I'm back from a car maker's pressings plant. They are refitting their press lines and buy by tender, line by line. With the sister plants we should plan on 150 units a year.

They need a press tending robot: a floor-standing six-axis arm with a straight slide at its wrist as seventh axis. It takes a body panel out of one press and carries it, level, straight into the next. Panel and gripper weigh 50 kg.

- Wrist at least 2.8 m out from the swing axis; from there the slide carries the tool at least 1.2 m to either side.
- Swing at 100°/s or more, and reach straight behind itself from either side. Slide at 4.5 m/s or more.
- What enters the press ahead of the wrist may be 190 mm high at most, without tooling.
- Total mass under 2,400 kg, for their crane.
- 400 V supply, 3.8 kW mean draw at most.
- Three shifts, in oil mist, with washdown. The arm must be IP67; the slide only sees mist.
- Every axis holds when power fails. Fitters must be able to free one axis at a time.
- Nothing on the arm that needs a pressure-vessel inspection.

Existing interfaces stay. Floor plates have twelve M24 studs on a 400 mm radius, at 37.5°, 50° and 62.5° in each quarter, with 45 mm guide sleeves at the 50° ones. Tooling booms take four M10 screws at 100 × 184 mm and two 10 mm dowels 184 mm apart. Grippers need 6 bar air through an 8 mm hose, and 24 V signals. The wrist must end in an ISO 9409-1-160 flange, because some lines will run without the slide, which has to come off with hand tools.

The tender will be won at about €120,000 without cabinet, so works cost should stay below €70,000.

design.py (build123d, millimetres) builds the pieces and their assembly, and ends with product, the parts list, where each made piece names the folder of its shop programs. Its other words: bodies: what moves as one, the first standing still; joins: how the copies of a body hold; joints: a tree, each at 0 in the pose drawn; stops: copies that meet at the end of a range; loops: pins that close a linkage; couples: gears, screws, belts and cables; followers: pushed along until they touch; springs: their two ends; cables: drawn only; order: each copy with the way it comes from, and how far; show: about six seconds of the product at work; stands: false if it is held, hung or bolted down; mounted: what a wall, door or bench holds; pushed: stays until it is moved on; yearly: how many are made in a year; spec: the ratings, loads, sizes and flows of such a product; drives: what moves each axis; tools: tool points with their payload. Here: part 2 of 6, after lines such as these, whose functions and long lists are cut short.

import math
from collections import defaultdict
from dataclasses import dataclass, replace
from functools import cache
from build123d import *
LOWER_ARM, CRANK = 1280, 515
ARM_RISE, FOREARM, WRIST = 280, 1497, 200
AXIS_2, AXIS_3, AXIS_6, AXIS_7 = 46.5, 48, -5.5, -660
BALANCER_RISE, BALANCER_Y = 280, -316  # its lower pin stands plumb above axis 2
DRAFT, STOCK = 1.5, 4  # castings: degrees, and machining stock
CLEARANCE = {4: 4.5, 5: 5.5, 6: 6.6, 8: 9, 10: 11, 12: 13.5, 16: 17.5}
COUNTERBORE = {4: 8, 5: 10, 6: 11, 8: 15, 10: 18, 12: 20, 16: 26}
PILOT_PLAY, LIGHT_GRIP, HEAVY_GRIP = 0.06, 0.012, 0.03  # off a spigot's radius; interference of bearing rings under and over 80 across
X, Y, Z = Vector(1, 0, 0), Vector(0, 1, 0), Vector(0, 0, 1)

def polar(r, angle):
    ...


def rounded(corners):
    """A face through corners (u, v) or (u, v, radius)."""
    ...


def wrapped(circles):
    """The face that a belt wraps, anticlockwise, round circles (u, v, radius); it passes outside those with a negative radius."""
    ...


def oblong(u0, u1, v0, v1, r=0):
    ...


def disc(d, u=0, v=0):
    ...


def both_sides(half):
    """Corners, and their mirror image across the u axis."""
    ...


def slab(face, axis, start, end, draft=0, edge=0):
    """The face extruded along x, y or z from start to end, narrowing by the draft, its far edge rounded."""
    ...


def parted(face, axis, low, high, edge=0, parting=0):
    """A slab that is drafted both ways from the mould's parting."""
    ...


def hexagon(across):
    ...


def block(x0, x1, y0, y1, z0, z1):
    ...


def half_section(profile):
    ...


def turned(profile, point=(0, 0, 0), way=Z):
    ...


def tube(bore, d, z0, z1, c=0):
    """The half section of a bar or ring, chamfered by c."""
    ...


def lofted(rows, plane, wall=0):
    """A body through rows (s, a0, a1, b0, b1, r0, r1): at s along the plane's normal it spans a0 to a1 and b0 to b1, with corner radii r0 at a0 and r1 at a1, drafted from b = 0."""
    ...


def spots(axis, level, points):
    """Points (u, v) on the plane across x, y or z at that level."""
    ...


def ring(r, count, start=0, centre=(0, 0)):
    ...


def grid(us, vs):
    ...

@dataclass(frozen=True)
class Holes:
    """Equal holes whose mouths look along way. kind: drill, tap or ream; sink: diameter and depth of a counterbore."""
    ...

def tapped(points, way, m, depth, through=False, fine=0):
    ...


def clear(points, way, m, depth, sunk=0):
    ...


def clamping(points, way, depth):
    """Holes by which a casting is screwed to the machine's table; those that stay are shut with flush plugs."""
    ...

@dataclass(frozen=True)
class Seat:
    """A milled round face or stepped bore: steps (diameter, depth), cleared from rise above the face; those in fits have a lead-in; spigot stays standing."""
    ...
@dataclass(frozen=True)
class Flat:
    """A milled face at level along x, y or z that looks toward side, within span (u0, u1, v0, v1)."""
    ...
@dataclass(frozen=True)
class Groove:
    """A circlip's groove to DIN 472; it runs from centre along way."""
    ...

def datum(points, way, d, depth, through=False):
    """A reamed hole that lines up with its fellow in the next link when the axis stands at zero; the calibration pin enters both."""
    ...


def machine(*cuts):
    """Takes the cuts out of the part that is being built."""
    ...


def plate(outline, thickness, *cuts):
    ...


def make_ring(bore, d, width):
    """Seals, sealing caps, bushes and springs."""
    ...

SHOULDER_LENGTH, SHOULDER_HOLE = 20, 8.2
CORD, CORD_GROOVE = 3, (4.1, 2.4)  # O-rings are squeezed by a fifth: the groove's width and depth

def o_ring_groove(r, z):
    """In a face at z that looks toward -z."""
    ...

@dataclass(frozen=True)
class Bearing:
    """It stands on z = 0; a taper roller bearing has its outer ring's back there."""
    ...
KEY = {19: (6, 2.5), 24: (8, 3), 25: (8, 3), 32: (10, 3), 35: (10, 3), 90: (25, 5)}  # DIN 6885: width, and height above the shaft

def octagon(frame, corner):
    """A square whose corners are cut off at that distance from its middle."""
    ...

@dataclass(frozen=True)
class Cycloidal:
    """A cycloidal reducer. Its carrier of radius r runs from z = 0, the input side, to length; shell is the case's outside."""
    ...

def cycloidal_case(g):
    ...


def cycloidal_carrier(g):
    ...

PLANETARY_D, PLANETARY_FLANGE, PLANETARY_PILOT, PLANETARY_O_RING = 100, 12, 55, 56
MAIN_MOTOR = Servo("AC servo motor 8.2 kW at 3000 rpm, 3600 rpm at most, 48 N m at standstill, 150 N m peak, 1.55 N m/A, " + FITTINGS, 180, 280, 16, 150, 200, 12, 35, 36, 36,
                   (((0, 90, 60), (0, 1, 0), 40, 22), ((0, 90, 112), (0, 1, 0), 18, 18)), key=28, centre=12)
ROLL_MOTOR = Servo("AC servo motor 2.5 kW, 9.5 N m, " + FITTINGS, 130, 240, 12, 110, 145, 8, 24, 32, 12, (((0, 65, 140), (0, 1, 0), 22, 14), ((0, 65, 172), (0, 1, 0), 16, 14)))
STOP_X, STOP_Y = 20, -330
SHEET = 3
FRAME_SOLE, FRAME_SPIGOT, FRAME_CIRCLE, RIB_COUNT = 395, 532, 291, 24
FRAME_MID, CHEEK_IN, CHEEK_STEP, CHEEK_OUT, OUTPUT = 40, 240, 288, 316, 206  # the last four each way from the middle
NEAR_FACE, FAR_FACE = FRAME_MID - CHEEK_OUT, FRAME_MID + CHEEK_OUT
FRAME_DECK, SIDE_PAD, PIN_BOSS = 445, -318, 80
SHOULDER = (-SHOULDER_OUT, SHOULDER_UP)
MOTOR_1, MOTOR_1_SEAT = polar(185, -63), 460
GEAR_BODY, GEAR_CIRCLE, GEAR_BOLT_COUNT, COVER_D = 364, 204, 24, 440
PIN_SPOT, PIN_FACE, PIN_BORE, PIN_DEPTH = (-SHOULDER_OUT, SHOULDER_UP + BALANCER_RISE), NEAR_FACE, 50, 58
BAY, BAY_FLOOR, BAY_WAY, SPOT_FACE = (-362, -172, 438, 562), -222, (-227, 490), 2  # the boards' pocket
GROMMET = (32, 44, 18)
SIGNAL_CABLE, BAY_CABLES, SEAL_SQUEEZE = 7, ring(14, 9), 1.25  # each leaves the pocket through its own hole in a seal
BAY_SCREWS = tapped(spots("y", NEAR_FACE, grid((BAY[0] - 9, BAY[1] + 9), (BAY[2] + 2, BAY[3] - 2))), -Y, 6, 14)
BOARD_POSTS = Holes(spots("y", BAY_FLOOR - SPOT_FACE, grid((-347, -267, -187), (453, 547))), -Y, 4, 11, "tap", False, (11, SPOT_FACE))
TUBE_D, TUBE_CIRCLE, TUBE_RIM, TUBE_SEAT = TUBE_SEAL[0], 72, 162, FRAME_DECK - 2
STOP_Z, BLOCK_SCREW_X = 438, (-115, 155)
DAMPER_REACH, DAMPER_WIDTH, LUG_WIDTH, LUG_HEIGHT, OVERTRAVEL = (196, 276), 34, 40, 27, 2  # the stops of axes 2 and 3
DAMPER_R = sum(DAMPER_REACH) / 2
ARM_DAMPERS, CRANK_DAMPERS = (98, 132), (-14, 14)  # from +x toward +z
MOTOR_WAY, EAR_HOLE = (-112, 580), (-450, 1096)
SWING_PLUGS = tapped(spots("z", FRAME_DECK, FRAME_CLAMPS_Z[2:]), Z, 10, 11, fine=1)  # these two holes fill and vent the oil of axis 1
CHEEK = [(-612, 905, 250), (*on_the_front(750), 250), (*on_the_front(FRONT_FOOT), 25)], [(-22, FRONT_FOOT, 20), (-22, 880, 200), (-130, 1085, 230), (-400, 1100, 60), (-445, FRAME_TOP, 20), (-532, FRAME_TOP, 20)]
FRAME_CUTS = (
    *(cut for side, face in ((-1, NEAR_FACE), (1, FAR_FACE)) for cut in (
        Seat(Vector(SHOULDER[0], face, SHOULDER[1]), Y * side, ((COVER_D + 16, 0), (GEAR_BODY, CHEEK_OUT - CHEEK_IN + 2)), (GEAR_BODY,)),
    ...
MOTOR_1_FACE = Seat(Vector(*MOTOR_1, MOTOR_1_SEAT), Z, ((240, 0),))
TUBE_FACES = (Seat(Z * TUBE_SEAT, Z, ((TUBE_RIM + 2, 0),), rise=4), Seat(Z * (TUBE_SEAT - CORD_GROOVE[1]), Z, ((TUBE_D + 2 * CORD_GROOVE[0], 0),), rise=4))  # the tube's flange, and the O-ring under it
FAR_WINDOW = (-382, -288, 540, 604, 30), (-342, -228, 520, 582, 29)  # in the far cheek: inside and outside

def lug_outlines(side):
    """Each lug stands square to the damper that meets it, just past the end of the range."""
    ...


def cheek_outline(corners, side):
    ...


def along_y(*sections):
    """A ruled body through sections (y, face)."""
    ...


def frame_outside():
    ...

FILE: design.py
@cache
def frame_core():
    with BuildPart() as core:
        for side in (-1, 1):  # the cheeks are hollowed from within
            add([slab(way, "y", FRAME_MID + side * (CHEEK_IN - 5), FRAME_MID + side * (CHEEK_OUT + 40)) for way in (disc(GEAR_BODY - 2 * STOCK, *SHOULDER), disc(GROMMET[1], *MOTOR_WAY))])
            kept = [disc(444, *SHOULDER), oblong(-700, 0, 0, FRAME_DECK), *(Face(lug.outer_wire().offset_2d(6)) for lug in lug_outlines(side))]
            kept += [disc(PIN_BOSS, *PIN_SPOT), oblong(BAY[0] - 18, BAY[1] + 18, 0, 700)] if side < 0 else [oblong(FAR_WINDOW[0][0] - 16, FAR_WINDOW[1][1], 0, 700)]
            hollows = Face(cheek_outline(CHEEK, side).outer_wire().offset_2d(-18)) - kept
            add([slab(face, "y", FRAME_MID + side * (CHEEK_IN - 5), FRAME_MID + side * (CHEEK_IN + 30)) for face in hollows.faces() if face.area > 2000])
        add(slab(oblong(-148, -58, FRAME_DECK, 500, 14), "y", -205, -262))
        add(slab(disc(GROMMET[1] - 2 * STOCK, *BAY_WAY), "y", BAY_FLOOR - 10, -180))  # cable way to the boards
        add(along_y((FRAME_MID + CHEEK_IN - 1, oblong(*FAR_WINDOW[0])), *((y, oblong(*FAR_WINDOW[1])) for y in (FAR_FACE + STOCK + 1, FAR_FACE + 40))))
        revolve(half_section([(0, FRAME_SOLE - 30), *((FRAME_SPIGOT / 2 - STOCK, FRAME_SOLE + z) for z in (-30, 8)), (250, FRAME_SOLE + 14), (TUBE_D / 2 - STOCK, FRAME_SOLE + 17), (TUBE_D / 2 - STOCK, FRAME_DECK + 20), (0, FRAME_DECK + 20)]), axis=Axis.Z)
        add(slab(disc(MAIN_MOTOR.pilot - 2 * STOCK, *MOTOR_1), "z", FRAME_SOLE - 30, MOTOR_1_SEAT + 20))
    return core.part


def make_frame():
    with BuildPart() as frame:
        add(frame_outside())
        add(frame_core(), mode=Mode.SUBTRACT)
        machine(MOTOR_1_FACE, *TUBE_FACES, *FRAME_CUTS, SWING_PLUGS)
    return frame.part


TUBE_R, TUBE_INSIDE = TUBE_D / 2 - PILOT_PLAY, 108
CABLE_TUBE = [(TUBE_INSIDE / 2, -288, 2), (TUBE_R, -288, 2), (TUBE_R, 0), (TUBE_RIM / 2, 0), (TUBE_RIM / 2, 8, 1), (TUBE_INSIDE / 2, 8, 4)]  # it keeps the harness and the oil of axis 1 apart
CABLE_TUBE_HOLES = clear(spots("z", 8, ring(TUBE_CIRCLE, 3, 0)), Z, 6, 8)


def make_cable_tube():
    with BuildPart() as part:
        revolve(half_section(CABLE_TUBE), axis=Axis.Z)
        machine(CABLE_TUBE_HOLES)
    return part.part


HOLDER, HOLDER_GRIP = 20, 0.5


def harness_holder(outline, d, x=0):
    """A rubber plug that holds the harness; the cables enter by its slot"""
    with BuildPart() as holder:
        extrude(outline - disc(d, x) - oblong(x - 6, x + 6, 0, 100), amount=HOLDER)
    return holder.part


def make_tube_holder():
    return harness_holder(disc(TUBE_INSIDE + 2 * HOLDER_GRIP), 66)


BLOCK_DEPTH, BLOCK_HALF, STOP_PLATE, STOP_SWING = 56, 38, 20, 18
BLOCK_HOLES = (clear(spots("y", -BLOCK_DEPTH, grid([x - STOP_X for x in BLOCK_SCREW_X], (0,))), -Y, 16, BLOCK_DEPTH, 22), Holes(spots("y", -BLOCK_DEPTH, [(0, 0)]), -Y, 20, BLOCK_DEPTH, "ream"))


def side_block_outlines():
    return oblong(-170, 170, -BLOCK_HALF, BLOCK_HALF, 8), rounded([(-60, -60, 12), (60, -60, 12), (29, 32, 12), (-29, 32, 12)])


def make_side_block():
    """It carries the stop pin, which swings until a shoulder lies flat under the block, so that axis 1 makes its full turn."""
    with BuildPart() as part:
        add(slab(side_block_outlines()[0], "y", 0, -BLOCK_DEPTH))
        add(slab(side_block_outlines()[1], "y", 1, -STOP_PLATE - 2), mode=Mode.SUBTRACT)
        machine(*BLOCK_HOLES)
    return part.part


STOP_PIN_HOLE = Holes(spots("z", STOP_PLATE, [(0, 0)]), Z, 20.1, STOP_PLATE, "ream")


def make_stop_pin():
    cos, sin = polar(1, STOP_SWING)
    shoulder = [((BLOCK_HALF + v * sin) / cos, v, r) for v, r in ((32, 8), (62, 4))]
    with BuildPart() as pin:
        extrude(rounded(both_sides([(-30, 30, 26), *shoulder, (85, 42, 30), (255, 46, 60), (318, 34, 8)])), amount=STOP_PLATE)
        machine(STOP_PIN_HOLE)
    return pin.part


BUTTONS = [(-60 + 20 * k, -32) for k in range(7)]  # brake release, about the pocket's middle
RESOLVER_PLUGS = [(x, y) for y in (38, -38) for x in (-58, -24, 24, 58)]  # the last takes the supply and the serial line
BRAKE_PLUGS, BRAKE_INLET = [(x + 4.3, 22) for x, _ in BUTTONS], (-40, 32)
BAY_MID = ((BAY[0] + BAY[1]) / 2, (BAY[2] + BAY[3]) / 2)
BOARD_HOLES = [(p.X - BAY_MID[0], p.Z - BAY_MID[1]) for p in BOARD_POSTS.points]
BOARD, BOARD_SIZE, POST_LOW, POST_HIGH = 1.6, (172, 106), 12, 25
GASKET, GASKET_SQUEEZED = 2, 1.7


def bay_sheet(thickness):
    with BuildPart() as sheet:
        extrude(oblong(BAY[0] - 18 - BAY_MID[0], BAY[1] + 18 - BAY_MID[0], BAY[2] - 10 - BAY_MID[1], BAY[3] + 10 - BAY_MID[1], 14), amount=thickness)
        machine(clear(spots("z", thickness, [(p.X - BAY_MID[0], p.Z - BAY_MID[1]) for p in BAY_SCREWS.points]), Z, 6, thickness))
    return sheet.part


def make_board_cover():
    with BuildPart() as cover:
        add(bay_sheet(SHEET))
        extrude(wrapped([(*BUTTONS[0], 13), (*BUTTONS[-1], 13)]), amount=SHEET, mode=Mode.SUBTRACT)
    return cover.part


def make_board_gasket():
    return bay_sheet(GASKET)  # the buttons are pressed through it


def make_cable_seal():
    """It is slit to each hole, so that the cables go in with their plugs on; its bore squeezes it shut round them"""
    with BuildPart() as insert:
        revolve(half_section(tube(0, GROMMET[1] + 2 * SEAL_SQUEEZE, 0, GROMMET[2], 2)), axis=Axis.Z)
        machine(Holes(spots("z", GROMMET[2], BAY_CABLES), Z, SIGNAL_CABLE, GROMMET[2]))
    return insert.part


def bare_board():
    with BuildPart() as board:
        with BuildSketch():
            Rectangle(*BOARD_SIZE)
            with Locations(*BOARD_HOLES):
                Circle(4.3 / 2, mode=Mode.SUBTRACT)
        extrude(amount=BOARD)
    return board.part


CELL_HOLDER = (-52, 0)


def make_measurement_board():
    with BuildPart() as board:
        add(bare_board())
        machine(Holes(spots("z", BOARD, [(CELL_HOLDER[0] + s * 23.24, CELL_HOLDER[1] - s * 6) for s in (-1, 1)]), Z, 2.64, BOARD))
    return board.part


def make_brake_board():
    return bare_board()


@cache
def make_standoff(length):
    with BuildPart() as post:
        extrude(rounded(ring(4, 6)), amount=length)
        revolve(half_section(tube(0, 4, -7, 0)), axis=Axis.Z)
        revolve(half_section(tube(0, 4, length - 8, length)), axis=Axis.Z, mode=Mode.SUBTRACT)
    return post.part


GEAR_SUNK, GEAR_FLANGE, GEAR_PILOT, COVER_RIM, COVER_BOSS = 14, 12, 360, 20, 28
MAIN_GEAR = Cycloidal("cycloidal reducer 159:1, 6000 N m, with main bearings and seals", 150, CHEEK_OUT - OUTPUT - GEAR_SUNK, 60,
                      ((165, -GEAR_SUNK - GEAR_FLANGE - 5), (GEAR_PILOT / 2 - PILOT_PLAY, -GEAR_SUNK - GEAR_FLANGE - 5, 1), (GEAR_PILOT / 2 - PILOT_PLAY, -GEAR_SUNK - GEAR_FLANGE), (COVER_D / 2, -GEAR_SUNK - GEAR_FLANGE), (COVER_D / 2, -GEAR_SUNK),
                       (GEAR_BODY / 2 - PILOT_PLAY, -GEAR_SUNK), (GEAR_BODY / 2 - PILOT_PLAY, 84, 2)), 159, 90)
OUTPUT_SPOTS = MAIN_GEAR.posts((-14, 0, 14))
OUTPUT_BOLTS = clear(spots("z", 0, OUTPUT_SPOTS), -Z, 16, MAIN_GEAR.length)
# Twelve screws of 12.9 hold 17000 N m by friction at their least preload, and three dowels bear 29000; two O-rings shut the screws' holes in
OUTPUT_DOWEL_SPOTS, OUTPUT_O_RINGS = ring(124, 3, 60), {"Inner carrier O-ring": 60, "Outer carrier O-ring": 140}
GEAR_RING = ring(GEAR_CIRCLE, GEAR_BOLT_COUNT, 7.5)
COVER_O_RING = 190  # its middle radius


def make_main_case():
    with BuildPart() as case:
        add(cycloidal_case(MAIN_GEAR))
        machine(clear(spots("z", -GEAR_SUNK, GEAR_RING), Z, 12, GEAR_FLANGE))
        revolve(o_ring_groove(COVER_O_RING, -GEAR_SUNK - GEAR_FLANGE), axis=Axis.Z, mode=Mode.SUBTRACT)
    return case.part


def make_main_carrier():
    with BuildPart() as carrier:
        add(cycloidal_carrier(MAIN_GEAR))
        machine(OUTPUT_BOLTS, Holes(spots("z", MAIN_GEAR.length, OUTPUT_DOWEL_SPOTS), Z, 16, 16.5, "ream", False))
        for r in OUTPUT_O_RINGS.values():
            revolve(o_ring_groove(r, MAIN_GEAR.length - CORD_GROOVE[1]), axis=Axis.Z, mode=Mode.SUBTRACT)
    return carrier.part


COVER_BOLTS = clear(spots("z", COVER_RIM, GEAR_RING), Z, 12, COVER_RIM, 8)
OIL_PLUGS = tapped(spots("z", COVER_RIM, [polar(168, a) for a in (90, 150, 270)]), Z, 16, COVER_RIM - 6, True, 1.5)
COVER_CLAMPS = (clamping(spots("z", COVER_BOSS + STOCK, MAIN_MOTOR.corners()), Z, COVER_BOSS + STOCK), clamping(OIL_PLUGS.points, Z, COVER_RIM))
COVER_CUTS = (
    Seat(Z * 0, -Z, ((COVER_D + 20, 0), (GEAR_PILOT, 6)), (GEAR_PILOT,)),
    Seat(Z * COVER_BOSS, Z, ((270, 0), (MAIN_MOTOR.pilot, COVER_BOSS - 6)), (MAIN_MOTOR.pilot,)),
    COVER_BOLTS, OIL_PLUGS, tapped(spots("z", COVER_BOSS, MAIN_MOTOR.corners()), Z, 12, COVER_BOSS - 6, True))


@cache
def gear_cover_outside():
    with BuildPart() as cover:
        add(slab(disc(COVER_D), "z", -STOCK, COVER_RIM, DRAFT, 2))
        add(slab(disc(262), "z", COVER_RIM - 1, COVER_BOSS + STOCK, 20))
    return cover.part


def gear_cover_core():
    return turned([(0, -30), (176, -30), (176, 7.5, 3), (71, 7.5), (71, COVER_BOSS + 30), (0, COVER_BOSS + 30)])


def make_gear_cover():
    with BuildPart() as cover:
        add(gear_cover_outside())
        add(gear_cover_core(), mode=Mode.SUBTRACT)
        machine(*COVER_CUTS)
    return cover.part


DAMPER, DAMPER_PITCH, ABUTMENT = SHOULDER_LENGTH, 44, 26


def damper_holes(places):
    return Holes(spots("z", DAMPER, places), Z, SHOULDER_HOLE, DAMPER)


DAMPER_HOLES = damper_holes(grid((-DAMPER_PITCH / 2, DAMPER_PITCH / 2), (DAMPER_WIDTH / 2 - 9,)))


def make_damper():
    """Its back, toward +y, lies against the abutment; the screws only keep it there."""
    half = DAMPER_R - DAMPER_REACH[0]
    return plate(oblong(-half, half, -DAMPER_WIDTH / 2, DAMPER_WIDTH / 2, 4), DAMPER, DAMPER_HOLES)


def damper_places(angles):
    return [Rot(0, 0, angle) * Pos(DAMPER_R, 0, 0) * Rot(0, 0, turn) for angle, turn in zip(angles, (0, 180))]


def damper_spots(angles):
    return [tuple((place * Pos(p)).position)[:2] for place in damper_places(angles) for p in DAMPER_HOLES.points]


def abutment(angles):
    """The cast block between a link's two dampers"""
    half = DAMPER_R - DAMPER_REACH[0]
    return rounded([(*tuple((place * Pos(u, DAMPER_WIDTH / 2 + 0.5)).position)[:2], 3) for place in damper_places(angles) for u in (-half, half)])


# ---------------------------------------------------------------- lower arm, crank and rod
FOOT_D, FOOT_NEAR, FOOT_FAR, ARM_WALL = 380, FRAME_MID - OUTPUT - 4, 150, 17
EAR_IN, EAR_OUT, EAR_D, CROTCH = 112, 172, 170, LOWER_ARM - 125
# along the arm; front, back; near side, far side; corner radii in front and behind
ARM_ROWS = [(20, -186, 120, -156, 140, 30, 60), (170, -222, 66, -160, 144, 30, 90), (330, -232, 50, -160, 148, 30, 105), (520, -220, 48, -156, 150, 30, 105), (720, -193, 44, -152, 150, 28, 100),
            (920, -158, 36, -154, 154, 26, 80), (1100, -120, 38, -162, 162, 24, 55), (LOWER_ARM - 15, -80, 60, -168, 168, 22, 30)]
CRANK_BEARING = Bearing("ball bearing 61924-2RS/C3, 120 x 165 x 22", 120, 165, 22, 1150)
CRANK_SEAT, BEARING_SPACER, CRANK_FLOAT = 66, 20, 2
CRANK_BORE, CRANK_JOURNAL = CRANK_BEARING.d + 0.02, CRANK_BEARING.bore + LIGHT_GRIP  # the thin rings take only a light grip, and float in the arm between the two reducers
ELBOW_BEARING = Bearing("taper roller bearing 32013, 65 x 100 x 23", 65, 100, 23, 620, True)
ELBOW_SEAT, ELBOW_SEAL = 129, (65, 85, 10)
ELBOW_OUTER_SEAL, SEALING_CAPS = (55, 100, 8), {120: 12, 100: 8, 60: 8, 35: 8, 20: 4}
ARM_WAY = (-85, 18, -75, 75)  # the harness leaves between the ears
ARM_CLAMPS = {(-60, 420): (-158, 149), (-140, 420): (-158, 149), (-60, 980): (-156, 156), (-100, 700): (-152, 149.5)}  # each with the y of the near and the far skin
ARM_RIB, ARM_RIB_ANGLES, ARM_RIB_TOP = (338, 375), (91, 126), FOOT_NEAR - 14
FORK_D, LINKAGE_STOP = 116, 71  # the forks of crank and arm housing meet dampers on the arm's back one degree past 20 and 160 between the arms
FORK_X, FORK_Z_STOP = polar(CRANK, LINKAGE_STOP)
ARM_STOPS, ARM_STOP_FACE, ARM_STOP_HALF = (FORK_Z_STOP, LOWER_ARM - FORK_Z_STOP), round(FORK_X - FORK_D / 2 - 2 - DAMPER, 1), (70, 32)
ARM_DAMPER_HOLES = damper_holes(grid((-16, 16), (-22,)))
ARM_STOP_SCREWS = tapped(spots("x", ARM_STOP_FACE, [(p.X, z + p.Y) for z in ARM_STOPS for p in ARM_DAMPER_HOLES.points]), X, 6, 13)
ARM_DOWELS = Holes(spots("y", FOOT_NEAR + 4, OUTPUT_DOWEL_SPOTS), -Y, 16, 16, "ream", False)
ARM_CUTS = (
    Seat(Y * FOOT_NEAR, -Y, ((FOOT_D + 2, 0), (2 * MAIN_GEAR.r, 4)), (2 * MAIN_GEAR.r,)),
    Seat(Y * FOOT_FAR, Y, ((250, 0), (CRANK_BORE, CRANK_SEAT + CRANK_FLOAT), (120, CRANK_SEAT + 22)), (CRANK_BORE,)),
    *(Seat(Vector(0, side * EAR_OUT, LOWER_ARM), Y * side, ((EAR_D + 10, 0), (ELBOW_BEARING.seat, EAR_OUT - ELBOW_SEAT), (ELBOW_SEAL[1], EAR_OUT - EAR_IN + 2)), (ELBOW_BEARING.seat, ELBOW_SEAL[1])) for side in (-1, 1)),
    tapped(spots("y", FOOT_NEAR + 4, OUTPUT_SPOTS), -Y, 16, 28), ARM_DOWELS,
    tapped(spots("y", FOOT_NEAR, damper_spots(ARM_DAMPERS)), -Y, 6, 14), ARM_STOP_SCREWS,
    datum(spots("y", FOOT_NEAR - ABUTMENT, [polar(DAMPER_R, sum(ARM_DAMPERS) / 2)]), -Y, 12, 16),
    tapped(spots("y", -160, grid((-169, -144), (385,))), -Y, 8, ARM_WALL + 2, True),
    *(clamping(spots("y", side * 165, ARM_CLAMPS), Y * side, 75) for side in (-1, 1)))


def arm_stop_outline(z=0, more=0):
    y, half = (size + more for size in ARM_STOP_HALF)
    return oblong(-y, y, z - half, z + half, 6)


@cache
def lower_arm_outside():
    with BuildPart() as arm:
        add(lofted(ARM_ROWS, Plane.XY))
        add(parted(disc(FOOT_D), "y", FOOT_NEAR - STOCK, FOOT_FAR - 4, 6))
        add(slab(disc(240), "y", 100, FOOT_FAR + STOCK, DRAFT))
        add(slab(wrapped([(0, 0, 150), *((*polar(DAMPER_R + 18, angle), 34) for angle in ARM_DAMPERS)]), "y", -60, FOOT_NEAR, DRAFT))
        add(slab(abutment(ARM_DAMPERS), "y", FOOT_NEAR + 1, FOOT_NEAR - ABUTMENT, DRAFT))
        add(slab((disc(2 * ARM_RIB[1]) - disc(2 * ARM_RIB[0])) & rounded([(0, 0), *(polar(500, angle) for angle in ARM_RIB_ANGLES)]), "y", -120, ARM_RIB_TOP, DRAFT))
        add([slab(arm_stop_outline(z, 3), "x", 0, ARM_STOP_FACE) for z in ARM_STOPS])
        add(parted(disc(EAR_D + 8, 0, LOWER_ARM), "y", -EAR_OUT - STOCK, EAR_OUT + STOCK))
    return arm.part


@cache
def lower_arm_core():
    with BuildPart() as core:
        add(lofted([(60, *ARM_ROWS[0][1:]), *ARM_ROWS[1:]], Plane.XY, ARM_WALL) & block(-300, 300, -200, 200, 0, CROTCH - 30))
        add(slab(oblong(-200, 30, 190, 290, 10), "y", -200, FOOT_NEAR + 34), mode=Mode.SUBTRACT)
        add(block(-300, 300, -200, FOOT_NEAR + 44, 0, 200), mode=Mode.SUBTRACT)
        add(turned([(0, FOOT_NEAR - 40), (45, FOOT_NEAR - 40), (45, FOOT_NEAR + 44), (162, FOOT_NEAR + 44, 12), (162, FOOT_FAR - 30, 12), (0, FOOT_FAR - 30)], way=Y))
        add(slab(disc(215), "y", FOOT_FAR - CRANK_SEAT - 20, FOOT_FAR), mode=Mode.SUBTRACT)
        add(turned([(0, 0), (56, 0), (56, FOOT_FAR - CRANK_SEAT + STOCK), (78, FOOT_FAR - CRANK_SEAT + STOCK), (78, FOOT_FAR + 40), (0, FOOT_FAR + 40)], way=Y))
        add(slab(oblong(-EAR_IN, EAR_IN, CROTCH, LOWER_ARM + 140, 25), "x", -170, 140))
        add(slab(oblong(*ARM_WAY, 30), "z", CROTCH - 60, CROTCH + 30))
        add([slab(arm_stop_outline(z, 3 - ARM_WALL), "x", -20, ARM_STOP_FACE - 24) for z in ARM_STOPS])
        add(slab(disc(76, 0, LOWER_ARM), "y", -EAR_OUT - 40, EAR_OUT + 40))
        add(slab(oblong(126, 260, -200, 200), "y", -ROD_WIDTH / 2 - 8, ROD_WIDTH / 2 + 8))  # the rod dips in here when the arm is stretched
        add(Rot(0, 30, 0) * slab(oblong(-110, 60, -65, 65, 35), "x", 120, 240))  # the harness comes in here
    return core.part


def make_lower_arm():
    with BuildPart() as arm:
        add(lower_arm_outside())
        add(lower_arm_core(), mode=Mode.SUBTRACT)
        machine(*ARM_CUTS)
    return arm.part


def make_arm_damper():
    return plate(arm_stop_outline(), DAMPER, ARM_DAMPER_HOLES)


def make_arm_holder():
    return harness_holder(oblong(*(edge + math.copysign(HOLDER_GRIP, edge) for edge in ARM_WAY), 30), 48, -22)


SPACER = tube(CRANK_BEARING.bore + 0.2, 134, 0, BEARING_SPACER, 0.5)


def make_bearing_spacer():
    with BuildPart() as spacer:
        revolve(half_section(SPACER), axis=Axis.Z)
    return spacer.part


FORK_IN, FORK_OUT = 36, 70
PIN_SEAT, PIN_HEAD = 60, 78
ROD_BEARING = Bearing("sealed spherical plain bearing GE50 ES-2RS, with grease groove, 50 x 75 x 35", 50, 75, 35, 560)
CRANK_NEAR, CRANK_FAR, CRANK_WEB = FOOT_FAR + 18, FRAME_MID + OUTPUT + 4, 44
CRANK_CLAMPS = [polar(169, angle) for angle in (40, 116, 180, 244, 318)]


def fork_cuts():
    """The rod pin's seat and lock screw, alike in crank and arm housing."""
    return (Seat(Vector(CRANK, -FORK_OUT, 0), -Y, ((PIN_HEAD + 2, 5), (PIN_SEAT, FORK_OUT - FORK_IN + 2)), (PIN_SEAT,)),
            Seat(Vector(CRANK, FORK_OUT, 0), Y, ((PIN_HEAD + 2, 2), (PIN_SEAT, FORK_OUT - FORK_IN + 2)), (PIN_SEAT,)),
            tapped(spots("x", CRANK + FORK_D / 2 + 2, [(-50, 0)]), X, 10, 32, True))


CRANK_DOWELS = Holes(spots("y", CRANK_FAR - 4, OUTPUT_DOWEL_SPOTS), Y, 16, 16, "ream", False)
CRANK_CUTS = (
    Seat(Y * CRANK_FAR, Y, ((FOOT_D + 2, 0), (2 * MAIN_GEAR.r, 4), (35, 22)), (2 * MAIN_GEAR.r,)),
    Seat(Y * (FOOT_FAR - 2), -Y, ((160, 0),), rise=CRANK_SEAT + STOCK + 2, spigot=CRANK_JOURNAL),
    Seat(Y * (FOOT_FAR - CRANK_SEAT), -Y, ((150, 0),)),
    *fork_cuts(),
    tapped(spots("y", CRANK_FAR - 4, OUTPUT_SPOTS), Y, 16, 28), CRANK_DOWELS,
    tapped(spots("y", CRANK_FAR, damper_spots(CRANK_DAMPERS)), Y, 6, 14),
    datum(spots("y", CRANK_FAR + ABUTMENT, [polar(DAMPER_R, sum(CRANK_DAMPERS) / 2)]), Y, 12, 16),
    clamping(spots("y", CRANK_FAR - 8, CRANK_CLAMPS), Y, CRANK_WEB))


@cache
def crank_outside():
    web = wrapped([(0, 0, 188), (300, -35, 60), (255, 55, 32)])
    neck = [(CRANK_FAR - 30, 190, 345, -88, 78), (150, 212, 385, -92, 50), (FORK_OUT - 10, 222, 440, -86, 22)]
    beam = wrapped([(268, -40, 52), (390, -36, 52), (CRANK, 0, FORK_D / 2 + 2), (268, -18, 48)])
    with BuildPart() as crank:
        add(slab(web, "y", CRANK_FAR - CRANK_WEB, CRANK_FAR, DRAFT))
        add(slab(disc(FOOT_D - 8), "y", CRANK_FAR - 1, CRANK_FAR + STOCK, DRAFT))
        add(slab(abutment(CRANK_DAMPERS), "y", CRANK_FAR - 1, CRANK_FAR + ABUTMENT, DRAFT))
        add(turned([(0, FOOT_FAR - CRANK_SEAT - STOCK), (64, FOOT_FAR - CRANK_SEAT - STOCK), (66, FOOT_FAR - 2 - STOCK), (68, FOOT_FAR - 2 - STOCK), (69, CRANK_NEAR + 22), (84, CRANK_FAR - CRANK_WEB + 2), (0, CRANK_FAR - CRANK_WEB + 2)], way=Y))
        loft([Plane.XZ.offset(-y) * oblong(x0, x1, z0, z1, 35) for y, x0, x1, z0, z1 in neck])
        add(parted(beam, "y", -FORK_OUT, FORK_OUT, 8))
    return crank.part


@cache
def crank_core():
    with BuildPart() as core:
        add(slab(rounded([(250, 42), (445, -22, 20), (450, -110), (610, -110), (610, 100), (250, 100)]), "y", -FORK_IN, FORK_IN))
        add(slab(disc(PIN_SEAT - 2 * STOCK, CRANK), "y", -FORK_OUT - 30, FORK_OUT + 30))
        add(turned([(0, 50), (36, 50), (36, CRANK_FAR - 16), (0, CRANK_FAR - 16)], way=Y))
        add(slab(oblong(246, 332, -54, 22, 24), "y", FORK_IN + 16, CRANK_FAR - 24))  # lightening, with its opening in the web
        add(slab(disc(44, 306, -28), "y", CRANK_FAR - 30, CRANK_FAR + 30))
        add(slab(wrapped([(274, -28, 34), (390, -45, 17)]), "y", -FORK_IN, 84))
        add([slab(disc(26, u, v), "y", CRANK_FAR - 8, CRANK_FAR + 30) for u, v in CRANK_CLAMPS])
    return core.part


def make_crank():
    with BuildPart() as crank:
        add(crank_outside())
        add(crank_core(), mode=Mode.SUBTRACT)
        machine(*CRANK_CUTS)
    return crank.part


ROD_EYE, ROD_HALF, ROD_DEPTH, ROD_WIDTH = 104, 30, 74, 54
ROD_CLAMPS = clamping(spots("y", -8, grid((0,), (100, 180, LOWER_ARM - 180, LOWER_ARM - 100))), -Y, 16)
ROD_GROOVES = [Groove(Vector(0, -0.4 * ROD_BEARING.width, z), -Y, 78, 2.65) for z in (0, LOWER_ARM)]
ROD_NIPPLES = [tapped((Z * (z + way * ROD_EYE / 2),), Z * way, 6, (ROD_EYE - ROD_BEARING.d) / 2, True) for z, way in ((0, -1), (LOWER_ARM, 1))]
ROD_CUTS = tuple(cut for z in (0, LOWER_ARM) for cut in (
    Seat(Vector(0, -ROD_HALF, z), -Y, ((ROD_EYE + 10, 0), (ROD_BEARING.seat, ROD_HALF + 0.4 * ROD_BEARING.width), (68, 2 * ROD_HALF - 3)), (ROD_BEARING.seat,)),))


@cache
def rod_outside():
    with BuildPart() as rod:
        add(parted(oblong(-ROD_DEPTH / 2, ROD_DEPTH / 2, 0, LOWER_ARM, 5), "y", -ROD_WIDTH / 2, ROD_WIDTH / 2, 3))
        for side in (-1, 1):
            add(slab(oblong(-25, 25, 75, LOWER_ARM - 75, 20), "y", side * (ROD_WIDTH / 2 + 1), side * 8, 12, 5), mode=Mode.SUBTRACT)
        for z in (0, LOWER_ARM):
            add(parted(disc(ROD_EYE, 0, z), "y", -ROD_HALF - STOCK, ROD_HALF))
            add(turned([(0, -40), (32, -40), (30, 0), (31, 16), (39, 40), (0, 40)], (0, 0, z), Y), mode=Mode.SUBTRACT)
    return rod.part


def make_rod():
    with BuildPart() as rod:
        add(rod_outside())
        machine(ROD_CLAMPS, *ROD_CUTS, *ROD_GROOVES, *ROD_NIPPLES)
    return rod.part


ROD_NUT = (45, 65, 10)  # KM9, M45 x 1.5
PIN_R, PIN_END = PIN_SEAT / 2 - 0.04, FORK_OUT + 18
ROD_PIN = [(0, -FORK_OUT - 1), (PIN_HEAD / 2, -FORK_OUT - 1, 1), (PIN_HEAD / 2, 5 - FORK_OUT), (PIN_R, 5 - FORK_OUT), (PIN_R, -ROD_BEARING.width / 2 - 6), (27.5, -ROD_BEARING.width / 2), (25, -ROD_BEARING.width / 2),
           (25, FORK_OUT - 4, 1), (21, FORK_OUT - 4), (21, FORK_OUT + 1), (22.5, FORK_OUT + 1), (22.5, PIN_END, 1.5), (0, PIN_END)]
ROD_PIN_THREAD = {"male": True, "d": ROD_NUT[0], "pitch": 1.5, "from": (0, 0, PIN_END), "to": (0, 0, FORK_OUT + 1)}
ROD_PIN_HOLE = tapped(spots("z", -FORK_OUT - 1, [(0, 0)]), -Z, 16, 24)  # for the puller
PIN_SLEEVE = [(25.02, ROD_BEARING.width / 2, 0.5), (27.5, ROD_BEARING.width / 2), (PIN_R, ROD_BEARING.width / 2 + 6), (PIN_R, FORK_OUT + 3, 0.5), (25.02, FORK_OUT + 3, 0.5)]


def make_rod_pin():
    with BuildPart() as pin:
        revolve(half_section(ROD_PIN), axis=Axis.Z)
        machine(ROD_PIN_HOLE)
    return pin.part


def make_pin_sleeve():
    with BuildPart() as sleeve:
        revolve(half_section(PIN_SLEEVE), axis=Axis.Z)
    return sleeve.part


# ---------------------------------------------------------------- elbow shafts and balancer
ELBOW_HALF, ELBOW_FLOOR = 106, 38
ELBOW_NUT, EYE_NUT = (60, 80, 11), (35, 52, 8)  # KM12, M60 x 2; KM7, M35 x 1.5
EYE_BEARING = Bearing("sealed spherical plain bearing GE40 ES-2RS, with grease groove, 40 x 62 x 28", 40, 62, 28, 320)

ELBOW_CONE = ELBOW_SEAT + ELBOW_BEARING.width
EYE_IN, EYE_OUT = -BALANCER_Y - EYE_BEARING.width / 2, -BALANCER_Y + EYE_BEARING.width / 2
# The elbow's two shafts and the balancer's pin are cooled and pressed into their castings. The fits bear with 90 and 70 MPa, and the balancer's pull tilts them with 45, so that
# no seat opens; a tie screw through the elbow, and a screw down the pin, keep them on their floors
ELBOW_GRIP, PIN_GRIP, PIN_FLOOR, EYE_END = 0.08, 0.07, -PIN_FACE - PIN_DEPTH, EYE_OUT + 13
TIE_SEAT, PIN_SCREW_SEAT = 138, EYE_END - 12


def screw_bore(m, end, seat, floor):
    """The inside of a hollow pin: the counterbore from its end, then the screw's hole."""
    return [(COUNTERBORE[m] / 2, end), (COUNTERBORE[m] / 2, seat), (CLEARANCE[m] / 2, seat), (CLEARANCE[m] / 2, floor)]


EYE_SEAT = [(20, EYE_IN), (20, EYE_OUT - 3, 0.5), (16, EYE_OUT - 3), (16, EYE_OUT + 1), (17.5, EYE_OUT + 1), (17.5, EYE_END, 1.5)]
EYE_THREAD = {"male": True, "d": EYE_NUT[0], "pitch": 1.5, "from": (0, 0, EYE_END), "to": (0, 0, EYE_OUT + 1)}
ELBOW_R, ELBOW_END = (ELBOW_BEARING.bore + ELBOW_GRIP) / 2, ELBOW_CONE + 11.5
ELBOW_JOURNAL = [(ELBOW_R, ELBOW_FLOOR, 1.5), (ELBOW_R, ELBOW_HALF + 1), (ELBOW_BEARING.journal / 2, ELBOW_HALF + 2), (ELBOW_BEARING.journal / 2, ELBOW_CONE - 4, 0.5), (28.3, ELBOW_CONE - 4), (28.3, ELBOW_CONE + 1),
                 (30, ELBOW_CONE + 1), (30, ELBOW_END, 1.5)]
ELBOW_THREAD = {"male": True, "d": ELBOW_NUT[0], "pitch": 2, "from": (0, 0, ELBOW_END), "to": (0, 0, ELBOW_CONE + 1)}
ELBOW_SHAFT = [*ELBOW_JOURNAL, *screw_bore(16, ELBOW_END, TIE_SEAT, ELBOW_FLOOR)]
BALANCER_SHAFT = [(0, ELBOW_FLOOR), *ELBOW_JOURNAL, (27.5, ELBOW_END), (27.5, EYE_IN - 14), (22.5, EYE_IN - 6), (22.5, EYE_IN), *EYE_SEAT, (0, EYE_END)]
TIE_THREAD = tapped((Z * ELBOW_FLOOR,), -Z, 16, 28)
BALANCER_PIN = [((PIN_BORE + PIN_GRIP) / 2, PIN_FLOOR, 1.5), ((PIN_BORE + PIN_GRIP) / 2, EYE_IN - 10), (22.5, EYE_IN - 6), (22.5, EYE_IN), *EYE_SEAT, *screw_bore(12, EYE_END, PIN_SCREW_SEAT, PIN_FLOOR)]


def make_elbow_shaft():
    return turned_piece(ELBOW_SHAFT)


def make_balancer_shaft():
    return turned_piece(BALANCER_SHAFT, TIE_THREAD)


def make_balancer_pin():
    return turned_piece(BALANCER_PIN)


def balancer_length(axis_2):
    return math.sqrt(LOWER_ARM ** 2 + BALANCER_RISE ** 2 - 2 * LOWER_ARM * BALANCER_RISE * math.cos(math.radians(axis_2)))


# The can's z runs from its eye toward the frame
EYE_D, EYE_FOOT, EYE_WIDTH = 94, 56, 40
CAN_D, CAN_BORE, CAN_END, CAN_LID, CAN_THREAD = 230, 214, 684, 20, 216
BAR_D, PISTON, PISTON_HUB, PISTON_SCREW_SEAT, PISTON_ROOM, GUIDE = 65, 16, 28, 5, 3, 6
BALANCER_SPAN = balancer_length(AXIS_2)
CAP_FACE = CAN_END - 24
PISTON_FACE = BALANCER_SPAN - balancer_length(0) + EYE_FOOT + CAN_LID + PISTON_ROOM + PISTON
PACK = round((CAP_FACE - PISTON_FACE - GUIDE) / 2, 2)
STEP, STEP_R = 5, (84.5, 67.5)  # at each seat, one step centres the outer spring and carries the inner, and a second centres the inner
BAR_LENGTH = balancer_length(0) - 2 * EYE_FOOT - CAN_LID - PISTON_ROOM - PISTON - PISTON_HUB
# The springs are sized for endurance: with the curvature factor, a press stroke from 10 to 60 degrees swings their shear by under 300 MPa, and 85 degrees bring 740.
# Their ends are ground, and they stay 23 clear of solid when the arm lies on its damper
SPRINGS = {"outer": dict(wire=18, outer=206, active_coils=4, free_length=335), "inner": dict(wire=14, outer=164, active_coils=5, free_length=325)}  # 3.5 kN upright, 12.6 kN at 85 degrees
FITTED = {"outer": PACK, "inner": PACK - 2 * STEP}


def spring_seat(z, way):
    """From the outer spring's seat at z inward."""
    return [(STEP_R[0], z), (STEP_R[0], z + way * STEP), (STEP_R[1], z + way * STEP), (STEP_R[1], z + 2 * way * STEP, 1)]


CAN_LID_PROFILE = [(4, 0), (CAN_D / 2, 0, 4), (CAN_D / 2, 12), (CAN_BORE / 2 - 0.1, 12), (CAN_BORE / 2 - 0.1, CAN_LID, 1), (4, CAN_LID)]
CAN_TUBE = [(CAN_BORE / 2, EYE_FOOT + 12), (CAN_D / 2, EYE_FOOT + 12), (CAN_D / 2, CAN_END - 6), (CAN_THREAD / 2, CAN_END - 6), (CAN_THREAD / 2, CAP_FACE - 4), (CAN_BORE / 2, CAP_FACE - 4)]
CAN_THREADS = {"male": False, "d": CAN_THREAD, "pitch": 2, "from": (0, 0, CAN_END - 6), "to": (0, 0, CAP_FACE - 4)}
BAR_BUSH = (BAR_D + 0.08, 70, 24)
CAN_CAP = [(35, -2 * STEP, 0.5), *spring_seat(0, -1)[::-1], (CAN_THREAD / 2, 0, 1.5), (CAN_THREAD / 2, 13), (CAN_THREAD / 2 - 2, 13), (CAN_THREAD / 2 - 2, 18), (CAN_D / 2, 18), (CAN_D / 2, 24, 3), (35, 24, 0.5)]
CAP_THREAD = {"male": True, "d": CAN_THREAD, "pitch": 2, "from": (0, 0, 0), "to": (0, 0, 13)}
CAP_WRENCH = Holes(spots("z", 24, grid((-80, 80), (0,))), Z, 10, 10, through=False)
# Air passes through the piston and round the spring guide; a breather in the cap makes up for the bar's volume
VENT_R, BREATHER = 53, (16, 9, 22, 9)  # the breather's thread and head, each by diameter and length
PISTON_VENTS = Holes(spots("z", -PISTON, ring(VENT_R, 8)), -Z, 14, PISTON + 2 * STEP)
BREATHER_THREAD = tapped(spots("z", 24, [(0, VENT_R)]), Z, BREATHER[0], 24 + 2 * STEP, True, 1.5)
BAR_SPIGOT = 5
DRAWBAR = [(0, -BAR_SPIGOT), (20, -BAR_SPIGOT, 1), (20, 0), (BAR_D / 2, 0, 1), (BAR_D / 2, BAR_LENGTH, 1), (0, BAR_LENGTH)]
DRAWBAR_HOLE = tapped(spots("z", -BAR_SPIGOT, [(0, 0)]), -Z, 20, 46)
GUIDE_RING, RING_Z, PISTON_R = (209, CAN_BORE - 0.1, 9.7), -13, CAN_BORE / 2 - 0.5  # the piston rides on the ring, clear of the can
RING_GROOVE = [(PISTON_R, RING_Z), (GUIDE_RING[0] / 2, RING_Z), (GUIDE_RING[0] / 2, RING_Z + GUIDE_RING[2] + 0.2), (PISTON_R, RING_Z + GUIDE_RING[2] + 0.2)]
PISTON_PROFILE = [(16, -PISTON), (PISTON_R, -PISTON, 1), *RING_GROOVE, (PISTON_R, 0, 1), *spring_seat(0, 1), (38, 2 * STEP), (38, PISTON_HUB, 1), (20.04, PISTON_HUB, 0.5), (20.04, PISTON_HUB - BAR_SPIGOT - 0.5),
                  (11, PISTON_HUB - BAR_SPIGOT - 0.5), (11, PISTON_SCREW_SEAT), (16, PISTON_SCREW_SEAT)]
GUIDE_PROFILE = [(BAR_D / 2 + 0.05, -32, 1), (40, -32), (44, -2 * STEP), *spring_seat(0, -1)[::-1], (104, 0, 1), (104, GUIDE, 1), *spring_seat(GUIDE, 1), (44, GUIDE + 2 * STEP), (40, GUIDE + 32), (BAR_D / 2 + 0.05, GUIDE + 32, 1)]
EYE_BORE = Seat(Y * (-EYE_WIDTH / 2), -Y, ((EYE_BEARING.seat, EYE_WIDTH / 2 + 0.4 * EYE_BEARING.width), (57, EYE_WIDTH + 1)), (EYE_BEARING.seat,), rise=1)
EYE_GROOVE = Groove(Y * (-0.4 * EYE_BEARING.width), -Y, 65, 2.15)
NIPPLE_WAY = Vector(1, 0, -1).normalized()
EYE_NIPPLE = tapped((NIPPLE_WAY * EYE_D / 2,), NIPPLE_WAY, 6, (EYE_D - EYE_BEARING.d) / 2, True)


def eye_outline():
    return wrapped([(0, 0, EYE_D / 2), (22, EYE_FOOT - 3, 3), (-22, EYE_FOOT - 3, 3)])


def make_balancer_eye():
    with BuildPart() as eye:
        add(slab(eye_outline(), "y", -EYE_WIDTH / 2, EYE_WIDTH / 2))
        machine(EYE_BORE, EYE_GROOVE, EYE_NIPPLE)
    return eye.part


def turned_piece(profile, *cuts):
    with BuildPart() as piece:
        revolve(half_section(profile), axis=Axis.Z)
        machine(*cuts)
    return piece.part


def make_can_lid():
    return turned_piece(CAN_LID_PROFILE)


def make_can_tube():
    return turned_piece(CAN_TUBE)


def make_can_cap():
    return turned_piece(CAN_CAP, CAP_WRENCH, BREATHER_THREAD)


def make_breather():
    m, within, across, head = BREATHER
    with BuildPart() as breather:
        revolve(half_section(tube(0, m, -within, 0)), axis=Axis.Z)
        extrude(hexagon(across), amount=head)
        machine(Holes((Z * -within,), -Z, 10, within + 4, through=False), Holes(spots("y", across / 2, [(0, 4)]), Y, 4, across))
    return breather.part


EYE_COVER = (15, 33, 2)  # from and to, off the eye's middle, and its wall


def make_eye_cover():
    low, high, wall = EYE_COVER
    with BuildPart() as cover:
        add(slab(disc(EYE_BEARING.d + 0.04), "z", low, high, edge=4))
        add(slab(disc(EYE_BEARING.d - 2 * wall), "z", low, high - wall, edge=2), mode=Mode.SUBTRACT)
    return cover.part


def make_drawbar():
    return turned_piece(DRAWBAR, DRAWBAR_HOLE)


def make_piston():
    return turned_piece(PISTON_PROFILE, PISTON_VENTS)


def make_spring_guide():
    return turned_piece(GUIDE_PROFILE)


def make_outer_spring():
    return make_ring(SPRINGS["outer"]["outer"] - 2 * SPRINGS["outer"]["wire"], SPRINGS["outer"]["outer"], FITTED["outer"])


def make_inner_spring():
    return make_ring(SPRINGS["inner"]["outer"] - 2 * SPRINGS["inner"]["wire"], SPRINGS["inner"]["outer"], FITTED["inner"])


# ---------------------------------------------------------------- upper arm and axis 4 (origin at the elbow, -x forward)
NOSE, CASE_FRONT, CASE_FLOOR, CASE_RIM, MOTOR_4_PAD = -135, 230, 252, 322, 214
ROLL_MODULE, ROLL_TEETH, ROLL_ANGLE, ROLL_FACE = 3, (72, 37, 20), 195, (280, 315)  # wheel, idler, pinion
# The idler stands off the line from wheel to pinion, on an eccentric bush on an eccentric axle. Their throws stand square to each other, so that the two together move it
# any way, and set each centre distance on its own by 0.4 either way; it is drawn with both meshes free of play
ROLL_SPAN, SET_IN, ECCENTRIC, THROW_ANGLE = 243, 0.22, 1.5, 45
ROLL_CENTRES = [ROLL_MODULE * (teeth + ROLL_TEETH[1]) / 2 - SET_IN for teeth in ROLL_TEETH[::2]]
IDLER_ANGLE = ROLL_ANGLE - math.degrees(math.acos((ROLL_CENTRES[0] ** 2 + ROLL_SPAN ** 2 - ROLL_CENTRES[1] ** 2) / (2 * ROLL_CENTRES[0] * ROLL_SPAN)))
IDLER_4, MOTOR_4 = (ring(r, 1, angle, (0, ARM_RISE))[0] for r, angle in ((ROLL_CENTRES[0], IDLER_ANGLE), (ROLL_SPAN, ROLL_ANGLE)))
AXLE_4, AXLE_4_FOOT, AXLE_4_HEAD = ring(-2 * polar(ECCENTRIC, THROW_ANGLE)[0], 1, ROLL_ANGLE, IDLER_4)[0], (26, 16), (40, 21)
ROLL_GEARBOX, ROLL_SHAFT, ROLL_RATIO = 72, 32, 40
NOSE_BEARING = Bearing("taper roller bearing 32924, 120 x 165 x 29", 120, 165, 29, 1800, True)
TAIL_BEARING = Bearing("taper roller bearing 32920, 100 x 140 x 25", 100, 140, 25, 1150, True)
IDLER_BEARING = Bearing("cylindrical roller bearing NUP 2306, 30 x 72 x 27", 30, 72, 27, 540)
ROLL_IDLER_BEARING = Bearing("cylindrical roller bearing NUP 2208, 40 x 80 x 23", 40, 80, 23, 510)
PINION_BEARING = Bearing("drawn cup needle bearing HK4512, 45 x 52 x 12", 45, 52, 12, 34)
NOSE_SEAT, TAIL_SEAT, IDLER_4_BOSS = -85, CASE_FLOOR - TAIL_BEARING.width, 286
NOSE_SEAL, TAIL_SEAL, TUBE_NUT = (140, 170, 12), (75, 95, 10), (85, 110, 16)
TOP_PADS, PAD_TOP, LUG_TOP = (-12, 178), ARM_RISE + 124, ARM_RISE + 165


def case_outline(less=0):
    return wrapped([(0, ARM_RISE, 134 - less), (-282, 266, 30 - less), (-282, 168, 30 - less)])


def along(face, count, start=0):
    return [(round(p.X, 1), round(p.Y, 1)) for p in (face.outer_wire().position_at((k + start) / count) for k in range(count))]


def idler_seat(point, way, d, depth, *thread):
    return Seat(point, way, ((62, 0), (d, depth)), (d,)), tapped((point - way * depth,), way, *thread)


CASE_SPOTS, DOWEL_SPOTS = along(case_outline(9), 12), along(case_outline(9), 2, 1 / 12)
CASE_DOWELS = Holes(spots("x", CASE_RIM, DOWEL_SPOTS), X, 8, 12, "ream", False)
CASE_SCREWS = tapped(spots("x", CASE_RIM, CASE_SPOTS), X, 6, 14)
MOTOR_4_SCREWS = tapped(spots("x", MOTOR_4_PAD, ROLL_MOTOR.corners(MOTOR_4)), -X, 8, 18)
CASE_PLUG = tapped(spots("z", LUG_TOP, [(276, 53)]), Z, 16, 14, fine=1.5)
CASE_DRAIN = tapped(spots("z", 139, [(266, -235)]), -Z, 16, 19, True, 1.5)
ZERO_4 = 111  # the pin passes along the arm, through a lug on the far side of the tube shaft's collar, into the nose
HOUSING_SIDE_HOLES = (tapped(spots("y", -107, [(54, 263)]), -Y, 8, 10), datum(spots("x", NOSE, [(ZERO_4, ARM_RISE)]), -X, 8, 10))
CLAMP_CORNERS = ROLL_MOTOR.corners(MOTOR_4)[1:]  # the first lies under the idler's boss
HOUSING_CLAMPS = Holes(spots("x", MOTOR_4_PAD - STOCK, CLAMP_CORNERS), -X, MOTOR_4_SCREWS.pilot[0], CASE_FLOOR - MOTOR_4_PAD + 3 * STOCK)
HOUSING_CUTS = (
    Seat(Vector(NOSE, 0, ARM_RISE), -X, ((260, 0), (NOSE_SEAL[1], 15), (NOSE_BEARING.seat, NOSE_SEAT - NOSE)), (NOSE_SEAL[1], NOSE_BEARING.seat)),
    Seat(Vector(MOTOR_4_PAD, *MOTOR_4), -X, ((186, 0),)),
    Flat("x", CASE_RIM, 1, (-330, 150, 128, 430), 60),
    Seat(Vector(CASE_FLOOR, 0, ARM_RISE), X, ((156, 0), (TAIL_BEARING.seat, TAIL_BEARING.width)), (TAIL_BEARING.seat,)),
    Seat(Vector(CASE_FLOOR, *MOTOR_4), X, ((PLANETARY_D, CASE_FLOOR - MOTOR_4_PAD + 2),)),
    *idler_seat(Vector(IDLER_4_BOSS, *AXLE_4), X, AXLE_4_FOOT[0], AXLE_4_FOOT[1] + 1, 12, 22),
    *(Seat(Y * side * ELBOW_HALF, Y * side, ((176, 0), (ELBOW_BEARING.bore, ELBOW_HALF - ELBOW_FLOOR)), (ELBOW_BEARING.bore,)) for side in (-1, 1)),
    *fork_cuts(), CASE_SCREWS, CASE_DOWELS, MOTOR_4_SCREWS,
    tapped(spots("z", PAD_TOP, grid(TOP_PADS, (-58, 58))), Z, 10, 14),  # for the user's equipment
    CASE_PLUG, Holes(CASE_PLUG.points, Z, 10, 72), CASE_DRAIN)


@cache
def arm_housing_outside():
    with BuildPart() as housing:
        add(turned([(0, NOSE - STOCK), (122, NOSE - STOCK), (122, NOSE + 20, 2), (108, NOSE + 26), (108, CASE_FRONT - 22), (122, CASE_FRONT + 2), (0, CASE_FRONT + 2)], Z * ARM_RISE, X))
        add(slab(case_outline(), "x", CASE_RIM + STOCK, CASE_FRONT, edge=6))
        add(slab(octagon(138, 84).moved(Pos(*MOTOR_4)), "x", CASE_FRONT + 1, MOTOR_4_PAD - STOCK, 5))
        add(parted(rounded([(-76, 0), (0, -40), (95, 18, 30), (245, 18, 30), (300, 230, 20), (-112, 230, 10)]), "y", -88, 88, 12))
        add(parted(disc(EAR_D - 4), "y", -ELBOW_HALF - STOCK, ELBOW_HALF + STOCK))
        add(parted(wrapped([(230, 60, 40), (390, -30, -48), (CRANK, 0, FORK_D / 2 + 2), (300, 112, 48), (230, 130, 40)]), "y", -FORK_OUT, FORK_OUT, 8))
        for x in TOP_PADS:
            add(parted(oblong(x - 18, x + 18, ARM_RISE + 40, PAD_TOP + 1, 7), "y", -78, 78, 4) & block(-200, 300, -100, 100, 0, PAD_TOP))
        add(slab(oblong(-108, 0, ARM_RISE - 50, ARM_RISE + 50, 10), "y", -60, -122, 6, 4))
        add(slab(oblong(240, 306, 26, 80, 14), "z", ARM_RISE + 85, LUG_TOP, 5, 5))
        add(slab(rounded([(455, 30), (505, 104, 8), (545, 30)]), "y", FORK_IN + 4, FORK_OUT - 2, DRAFT))
        add(slab(oblong(264, 290, -200, -90, 12), "z", 300, 420) & slab(case_outline(-7), "x", 200, 400))
    return housing.part


@cache
def arm_housing_core():
    with BuildPart() as core:
        add(turned([(0, NOSE - 50), (78, NOSE - 50), (78, NOSE_SEAT - STOCK), (75, NOSE_SEAT - STOCK), (75, NOSE_SEAT + 22), (88, NOSE_SEAT + 40), (88, TAIL_SEAT - 45), (63, TAIL_SEAT - 20), (63, CASE_RIM), (0, CASE_RIM)], Z * ARM_RISE, X))
        add(slab(case_outline(18), "x", CASE_RIM + 40, CASE_FLOOR + STOCK, edge=5))
        add(slab(case_outline(-3), "x", CASE_RIM + STOCK, CASE_RIM + 60))
        add([slab(disc(22, *spot), "x", CASE_FLOOR + STOCK, CASE_RIM + 10) for spot in CLAMP_CORNERS])
        add(slab(disc(58, *AXLE_4), "x", CASE_FLOOR, IDLER_4_BOSS + STOCK), mode=Mode.SUBTRACT)
        add(slab(disc(PLANETARY_D - 2 * STOCK, *MOTOR_4), "x", MOTOR_4_PAD - 30, CASE_FLOOR + 10))
        add(slab(rounded([(105, -30), (225, -30), (225, 44, 20), (400, 44, 20), (400, 150), (345, 150), (345, 122, 15), (215, 122, 15), (215, 160, 15), (-60, 160, 15), (-60, 92, 15), (105, 92, 30)]), "y", -48, 48))  # cable way
        add(slab(rounded([(385, -90), (610, -90), (610, 130), (385, 130)]), "y", -FORK_IN, FORK_IN))
        add(slab(rounded([(-50, -44, 30), (50, -44, 30), (80, 30, 20), (80, 100), (-50, 100)]), "y", -28, 28))
        add([slab(disc(ELBOW_BEARING.bore - 2 * STOCK), "y", side * (ELBOW_FLOOR + STOCK), side * (ELBOW_HALF + 30)) for side in (-1, 1)])
        add(slab(disc(24), "y", -ELBOW_HALF, ELBOW_HALF))
        add(slab(disc(PIN_SEAT - 2 * STOCK, CRANK), "y", -FORK_OUT - 30, FORK_OUT + 30))
    return core.part


def make_arm_housing():
    with BuildPart() as housing:
        add(arm_housing_outside())
        add(arm_housing_core(), mode=Mode.SUBTRACT)
        machine(HOUSING_CLAMPS, *HOUSING_CUTS, *HOUSING_SIDE_HOLES)
    return housing.part


CASE_COVER, CASE_COVER_BOSS = 22, 40
CUP_SEAT = PINION_BEARING.d - 0.05  # R6, as a drawn cup needs in light alloy
CASE_COVER_HOLES = clear(spots("z", CASE_COVER, CASE_SPOTS), Z, 6, CASE_COVER, 8)
CASE_COVER_CUTS = (Flat("z", 0, -1, (-330, 150, 128, 430)), Seat(Vector(0, ARM_RISE, 14), -Z, ((TAIL_SEAL[1], 14), (80, CASE_COVER_BOSS - 13.5)), (TAIL_SEAL[1],), rise=2),
                   Seat(Vector(*MOTOR_4, 0), -Z, ((CUP_SEAT, PINION_BEARING.width), (47, PINION_BEARING.width + 2)), (CUP_SEAT,), rise=0.5),
                   Seat(Vector(*AXLE_4, 0), -Z, ((AXLE_4_HEAD[0], 13),), AXLE_4_HEAD[:1], rise=0.5),
                   Holes(spots("z", 0, DOWEL_SPOTS), -Z, 8, 9, "ream", False), CASE_COVER_HOLES)


@cache
def case_cover_outside():
    with BuildPart() as cover:
        add(slab(case_outline(), "z", -STOCK, CASE_COVER, DRAFT, 3))
        add(slab(disc(130, 0, ARM_RISE), "z", CASE_COVER - 1, CASE_COVER_BOSS, 12, 4))
    return cover.part


def case_cover_core():
    bosses = [slab(disc(d, *spot), "z", 15, -STOCK, 3) - slab(disc(d - 28, *spot), "z", -STOCK - 1, 10, 3) for d, spot in ((72, MOTOR_4), (60, AXLE_4))]
    return slab(case_outline(17), "z", -26, 14, 2, 4) - bosses + slab(disc(72, 0, ARM_RISE), "z", 0, CASE_COVER_BOSS + 20)


def make_case_cover():
    with BuildPart() as cover:
        add(case_cover_outside())
        add(case_cover_core(), mode=Mode.SUBTRACT)
        machine(*CASE_COVER_CUTS)
    return cover.part


# The tube shaft's and the extension's z is the upper arm's x
TUBE_FLANGE, NECK = -600, -1022
ARM_SPIGOT, TUBE_END = 130, 358
NOSE_SHOULDER, NOSE_R, TAIL_R = NOSE_SEAT - NOSE_BEARING.width, NOSE_BEARING.journal / 2, TAIL_BEARING.journal / 2
TUBE_JOURNALS = [(NOSE_SEAL[0] / 2, NOSE - 3), (NOSE_SEAL[0] / 2, NOSE_SHOULDER, 2), (NOSE_R, NOSE_SHOULDER), (NOSE_R, NOSE_SEAT + 6, 1), (54, NOSE_SEAT + 20), (54, TAIL_SEAT - 20), (TAIL_R, TAIL_SEAT - 10), (TAIL_R, CASE_FLOOR - 3, 1),
                 (45, CASE_FLOOR - 3), (45, ROLL_FACE[1] - 3, 1), (40.8, ROLL_FACE[1] - 3), (40.8, ROLL_FACE[1] + 1), (42.5, ROLL_FACE[1] + 1), (42.5, ROLL_FACE[1] + 17, 1.5), (37.5, ROLL_FACE[1] + 17), (37.5, TUBE_END, 2)]
TUBE_THREAD = {"male": True, "d": TUBE_NUT[0], "pitch": 2, "from": (0, 0, ROLL_FACE[1] + 17), "to": (0, 0, ROLL_FACE[1] + 1)}
TUBE_BORE = 52
TUBE_KEY = (CASE_FLOOR + 1, 56, 9)  # start, length and depth of the two keyseats
FLANGE_RING, NECK_RING, TUBE_PADS = ring(96, 12, 15), ring(90.5, 12, 15), (-400, -500)
FLANGE_DOWEL_SPOTS = ring(76, 2)  # two dowels clock each flange of the extension, and bear 4500 N m; its screws of 12.9 hold 3100 by friction
TUBE_DOWELS = Holes(spots("z", TUBE_FLANGE, FLANGE_DOWEL_SPOTS), -Z, 10, 10, "ream", False)
TUBE_CUTS = (Seat(Z * TUBE_FLANGE, -Z, ((240, 0), (ARM_SPIGOT, 7)), (ARM_SPIGOT,)), tapped(spots("z", TUBE_FLANGE, FLANGE_RING), -Z, 10, 18, True),
             tapped(spots("x", -90, grid((-14, 14), TUBE_PADS)), -X, 8, 12), tapped(spots("x", -93, [(0, -221)]), -X, 8, 14), datum(spots("z", NOSE - 3, [(ZERO_4, 0)]), Z, 8, 15, True), TUBE_DOWELS)


def key_outline():
    start, length, _ = TUBE_KEY
    return oblong(-KEY[90][0] / 2, KEY[90][0] / 2, start, start + length, KEY[90][0] / 2)


@cache
def tube_shaft_outside():
    stocked = [(r + STOCK, z) for r, z in ((70, NOSE + 4), (70, NOSE_SHOULDER + STOCK), (60, NOSE_SHOULDER + 8), (60, NOSE_SEAT + 10), (54, NOSE_SEAT + 26), (54, TAIL_SEAT - 14), (50, CASE_FLOOR + 2), (45, ROLL_FACE[1]), (41, TUBE_END + STOCK))]
    with BuildPart() as shaft:
        revolve(half_section([(0, TUBE_FLANGE - STOCK), (112, TUBE_FLANGE - STOCK), (112, TUBE_FLANGE + 16), (90, TUBE_FLANGE + 19), (86, TUBE_FLANGE + 23), (86, -556), (82, -548), (81, -320), (84, -270), (97, -190),
                              (100, NOSE - 22), (110, NOSE - 18), (110, NOSE - 1), *stocked, (0, TUBE_END + STOCK)]), axis=Axis.Z)
        for z in TUBE_PADS:
            add(parted(oblong(-90, -60, z - 14, z + 14, 4), "y", -27, 27, 3))
        add(slab(oblong(-26, 26, TUBE_FLANGE + 10, -548, 8), "y", 60, 102, 3, 3))
        add(slab(rounded([(100, -26), (ZERO_4 + 11, -11, 6), (ZERO_4 + 11.5, 0), (ZERO_4 + 11, 11, 6), (100, 26)]), "z", NOSE - 18, NOSE - 1))  # datum lug
    return shaft.part


@cache
def tube_shaft_core():
    with BuildPart() as core:
        revolve(half_section([(0, TUBE_FLANGE - 70), (60, TUBE_FLANGE - 70), (60, -560), (64, -540), (64, -300), (72, -200), (42, -120), (38, -60), (36, 200), (TUBE_BORE / 2, 240), (TUBE_BORE / 2, TUBE_END + 70), (0, TUBE_END + 70)]), axis=Axis.Z)
    return core.part
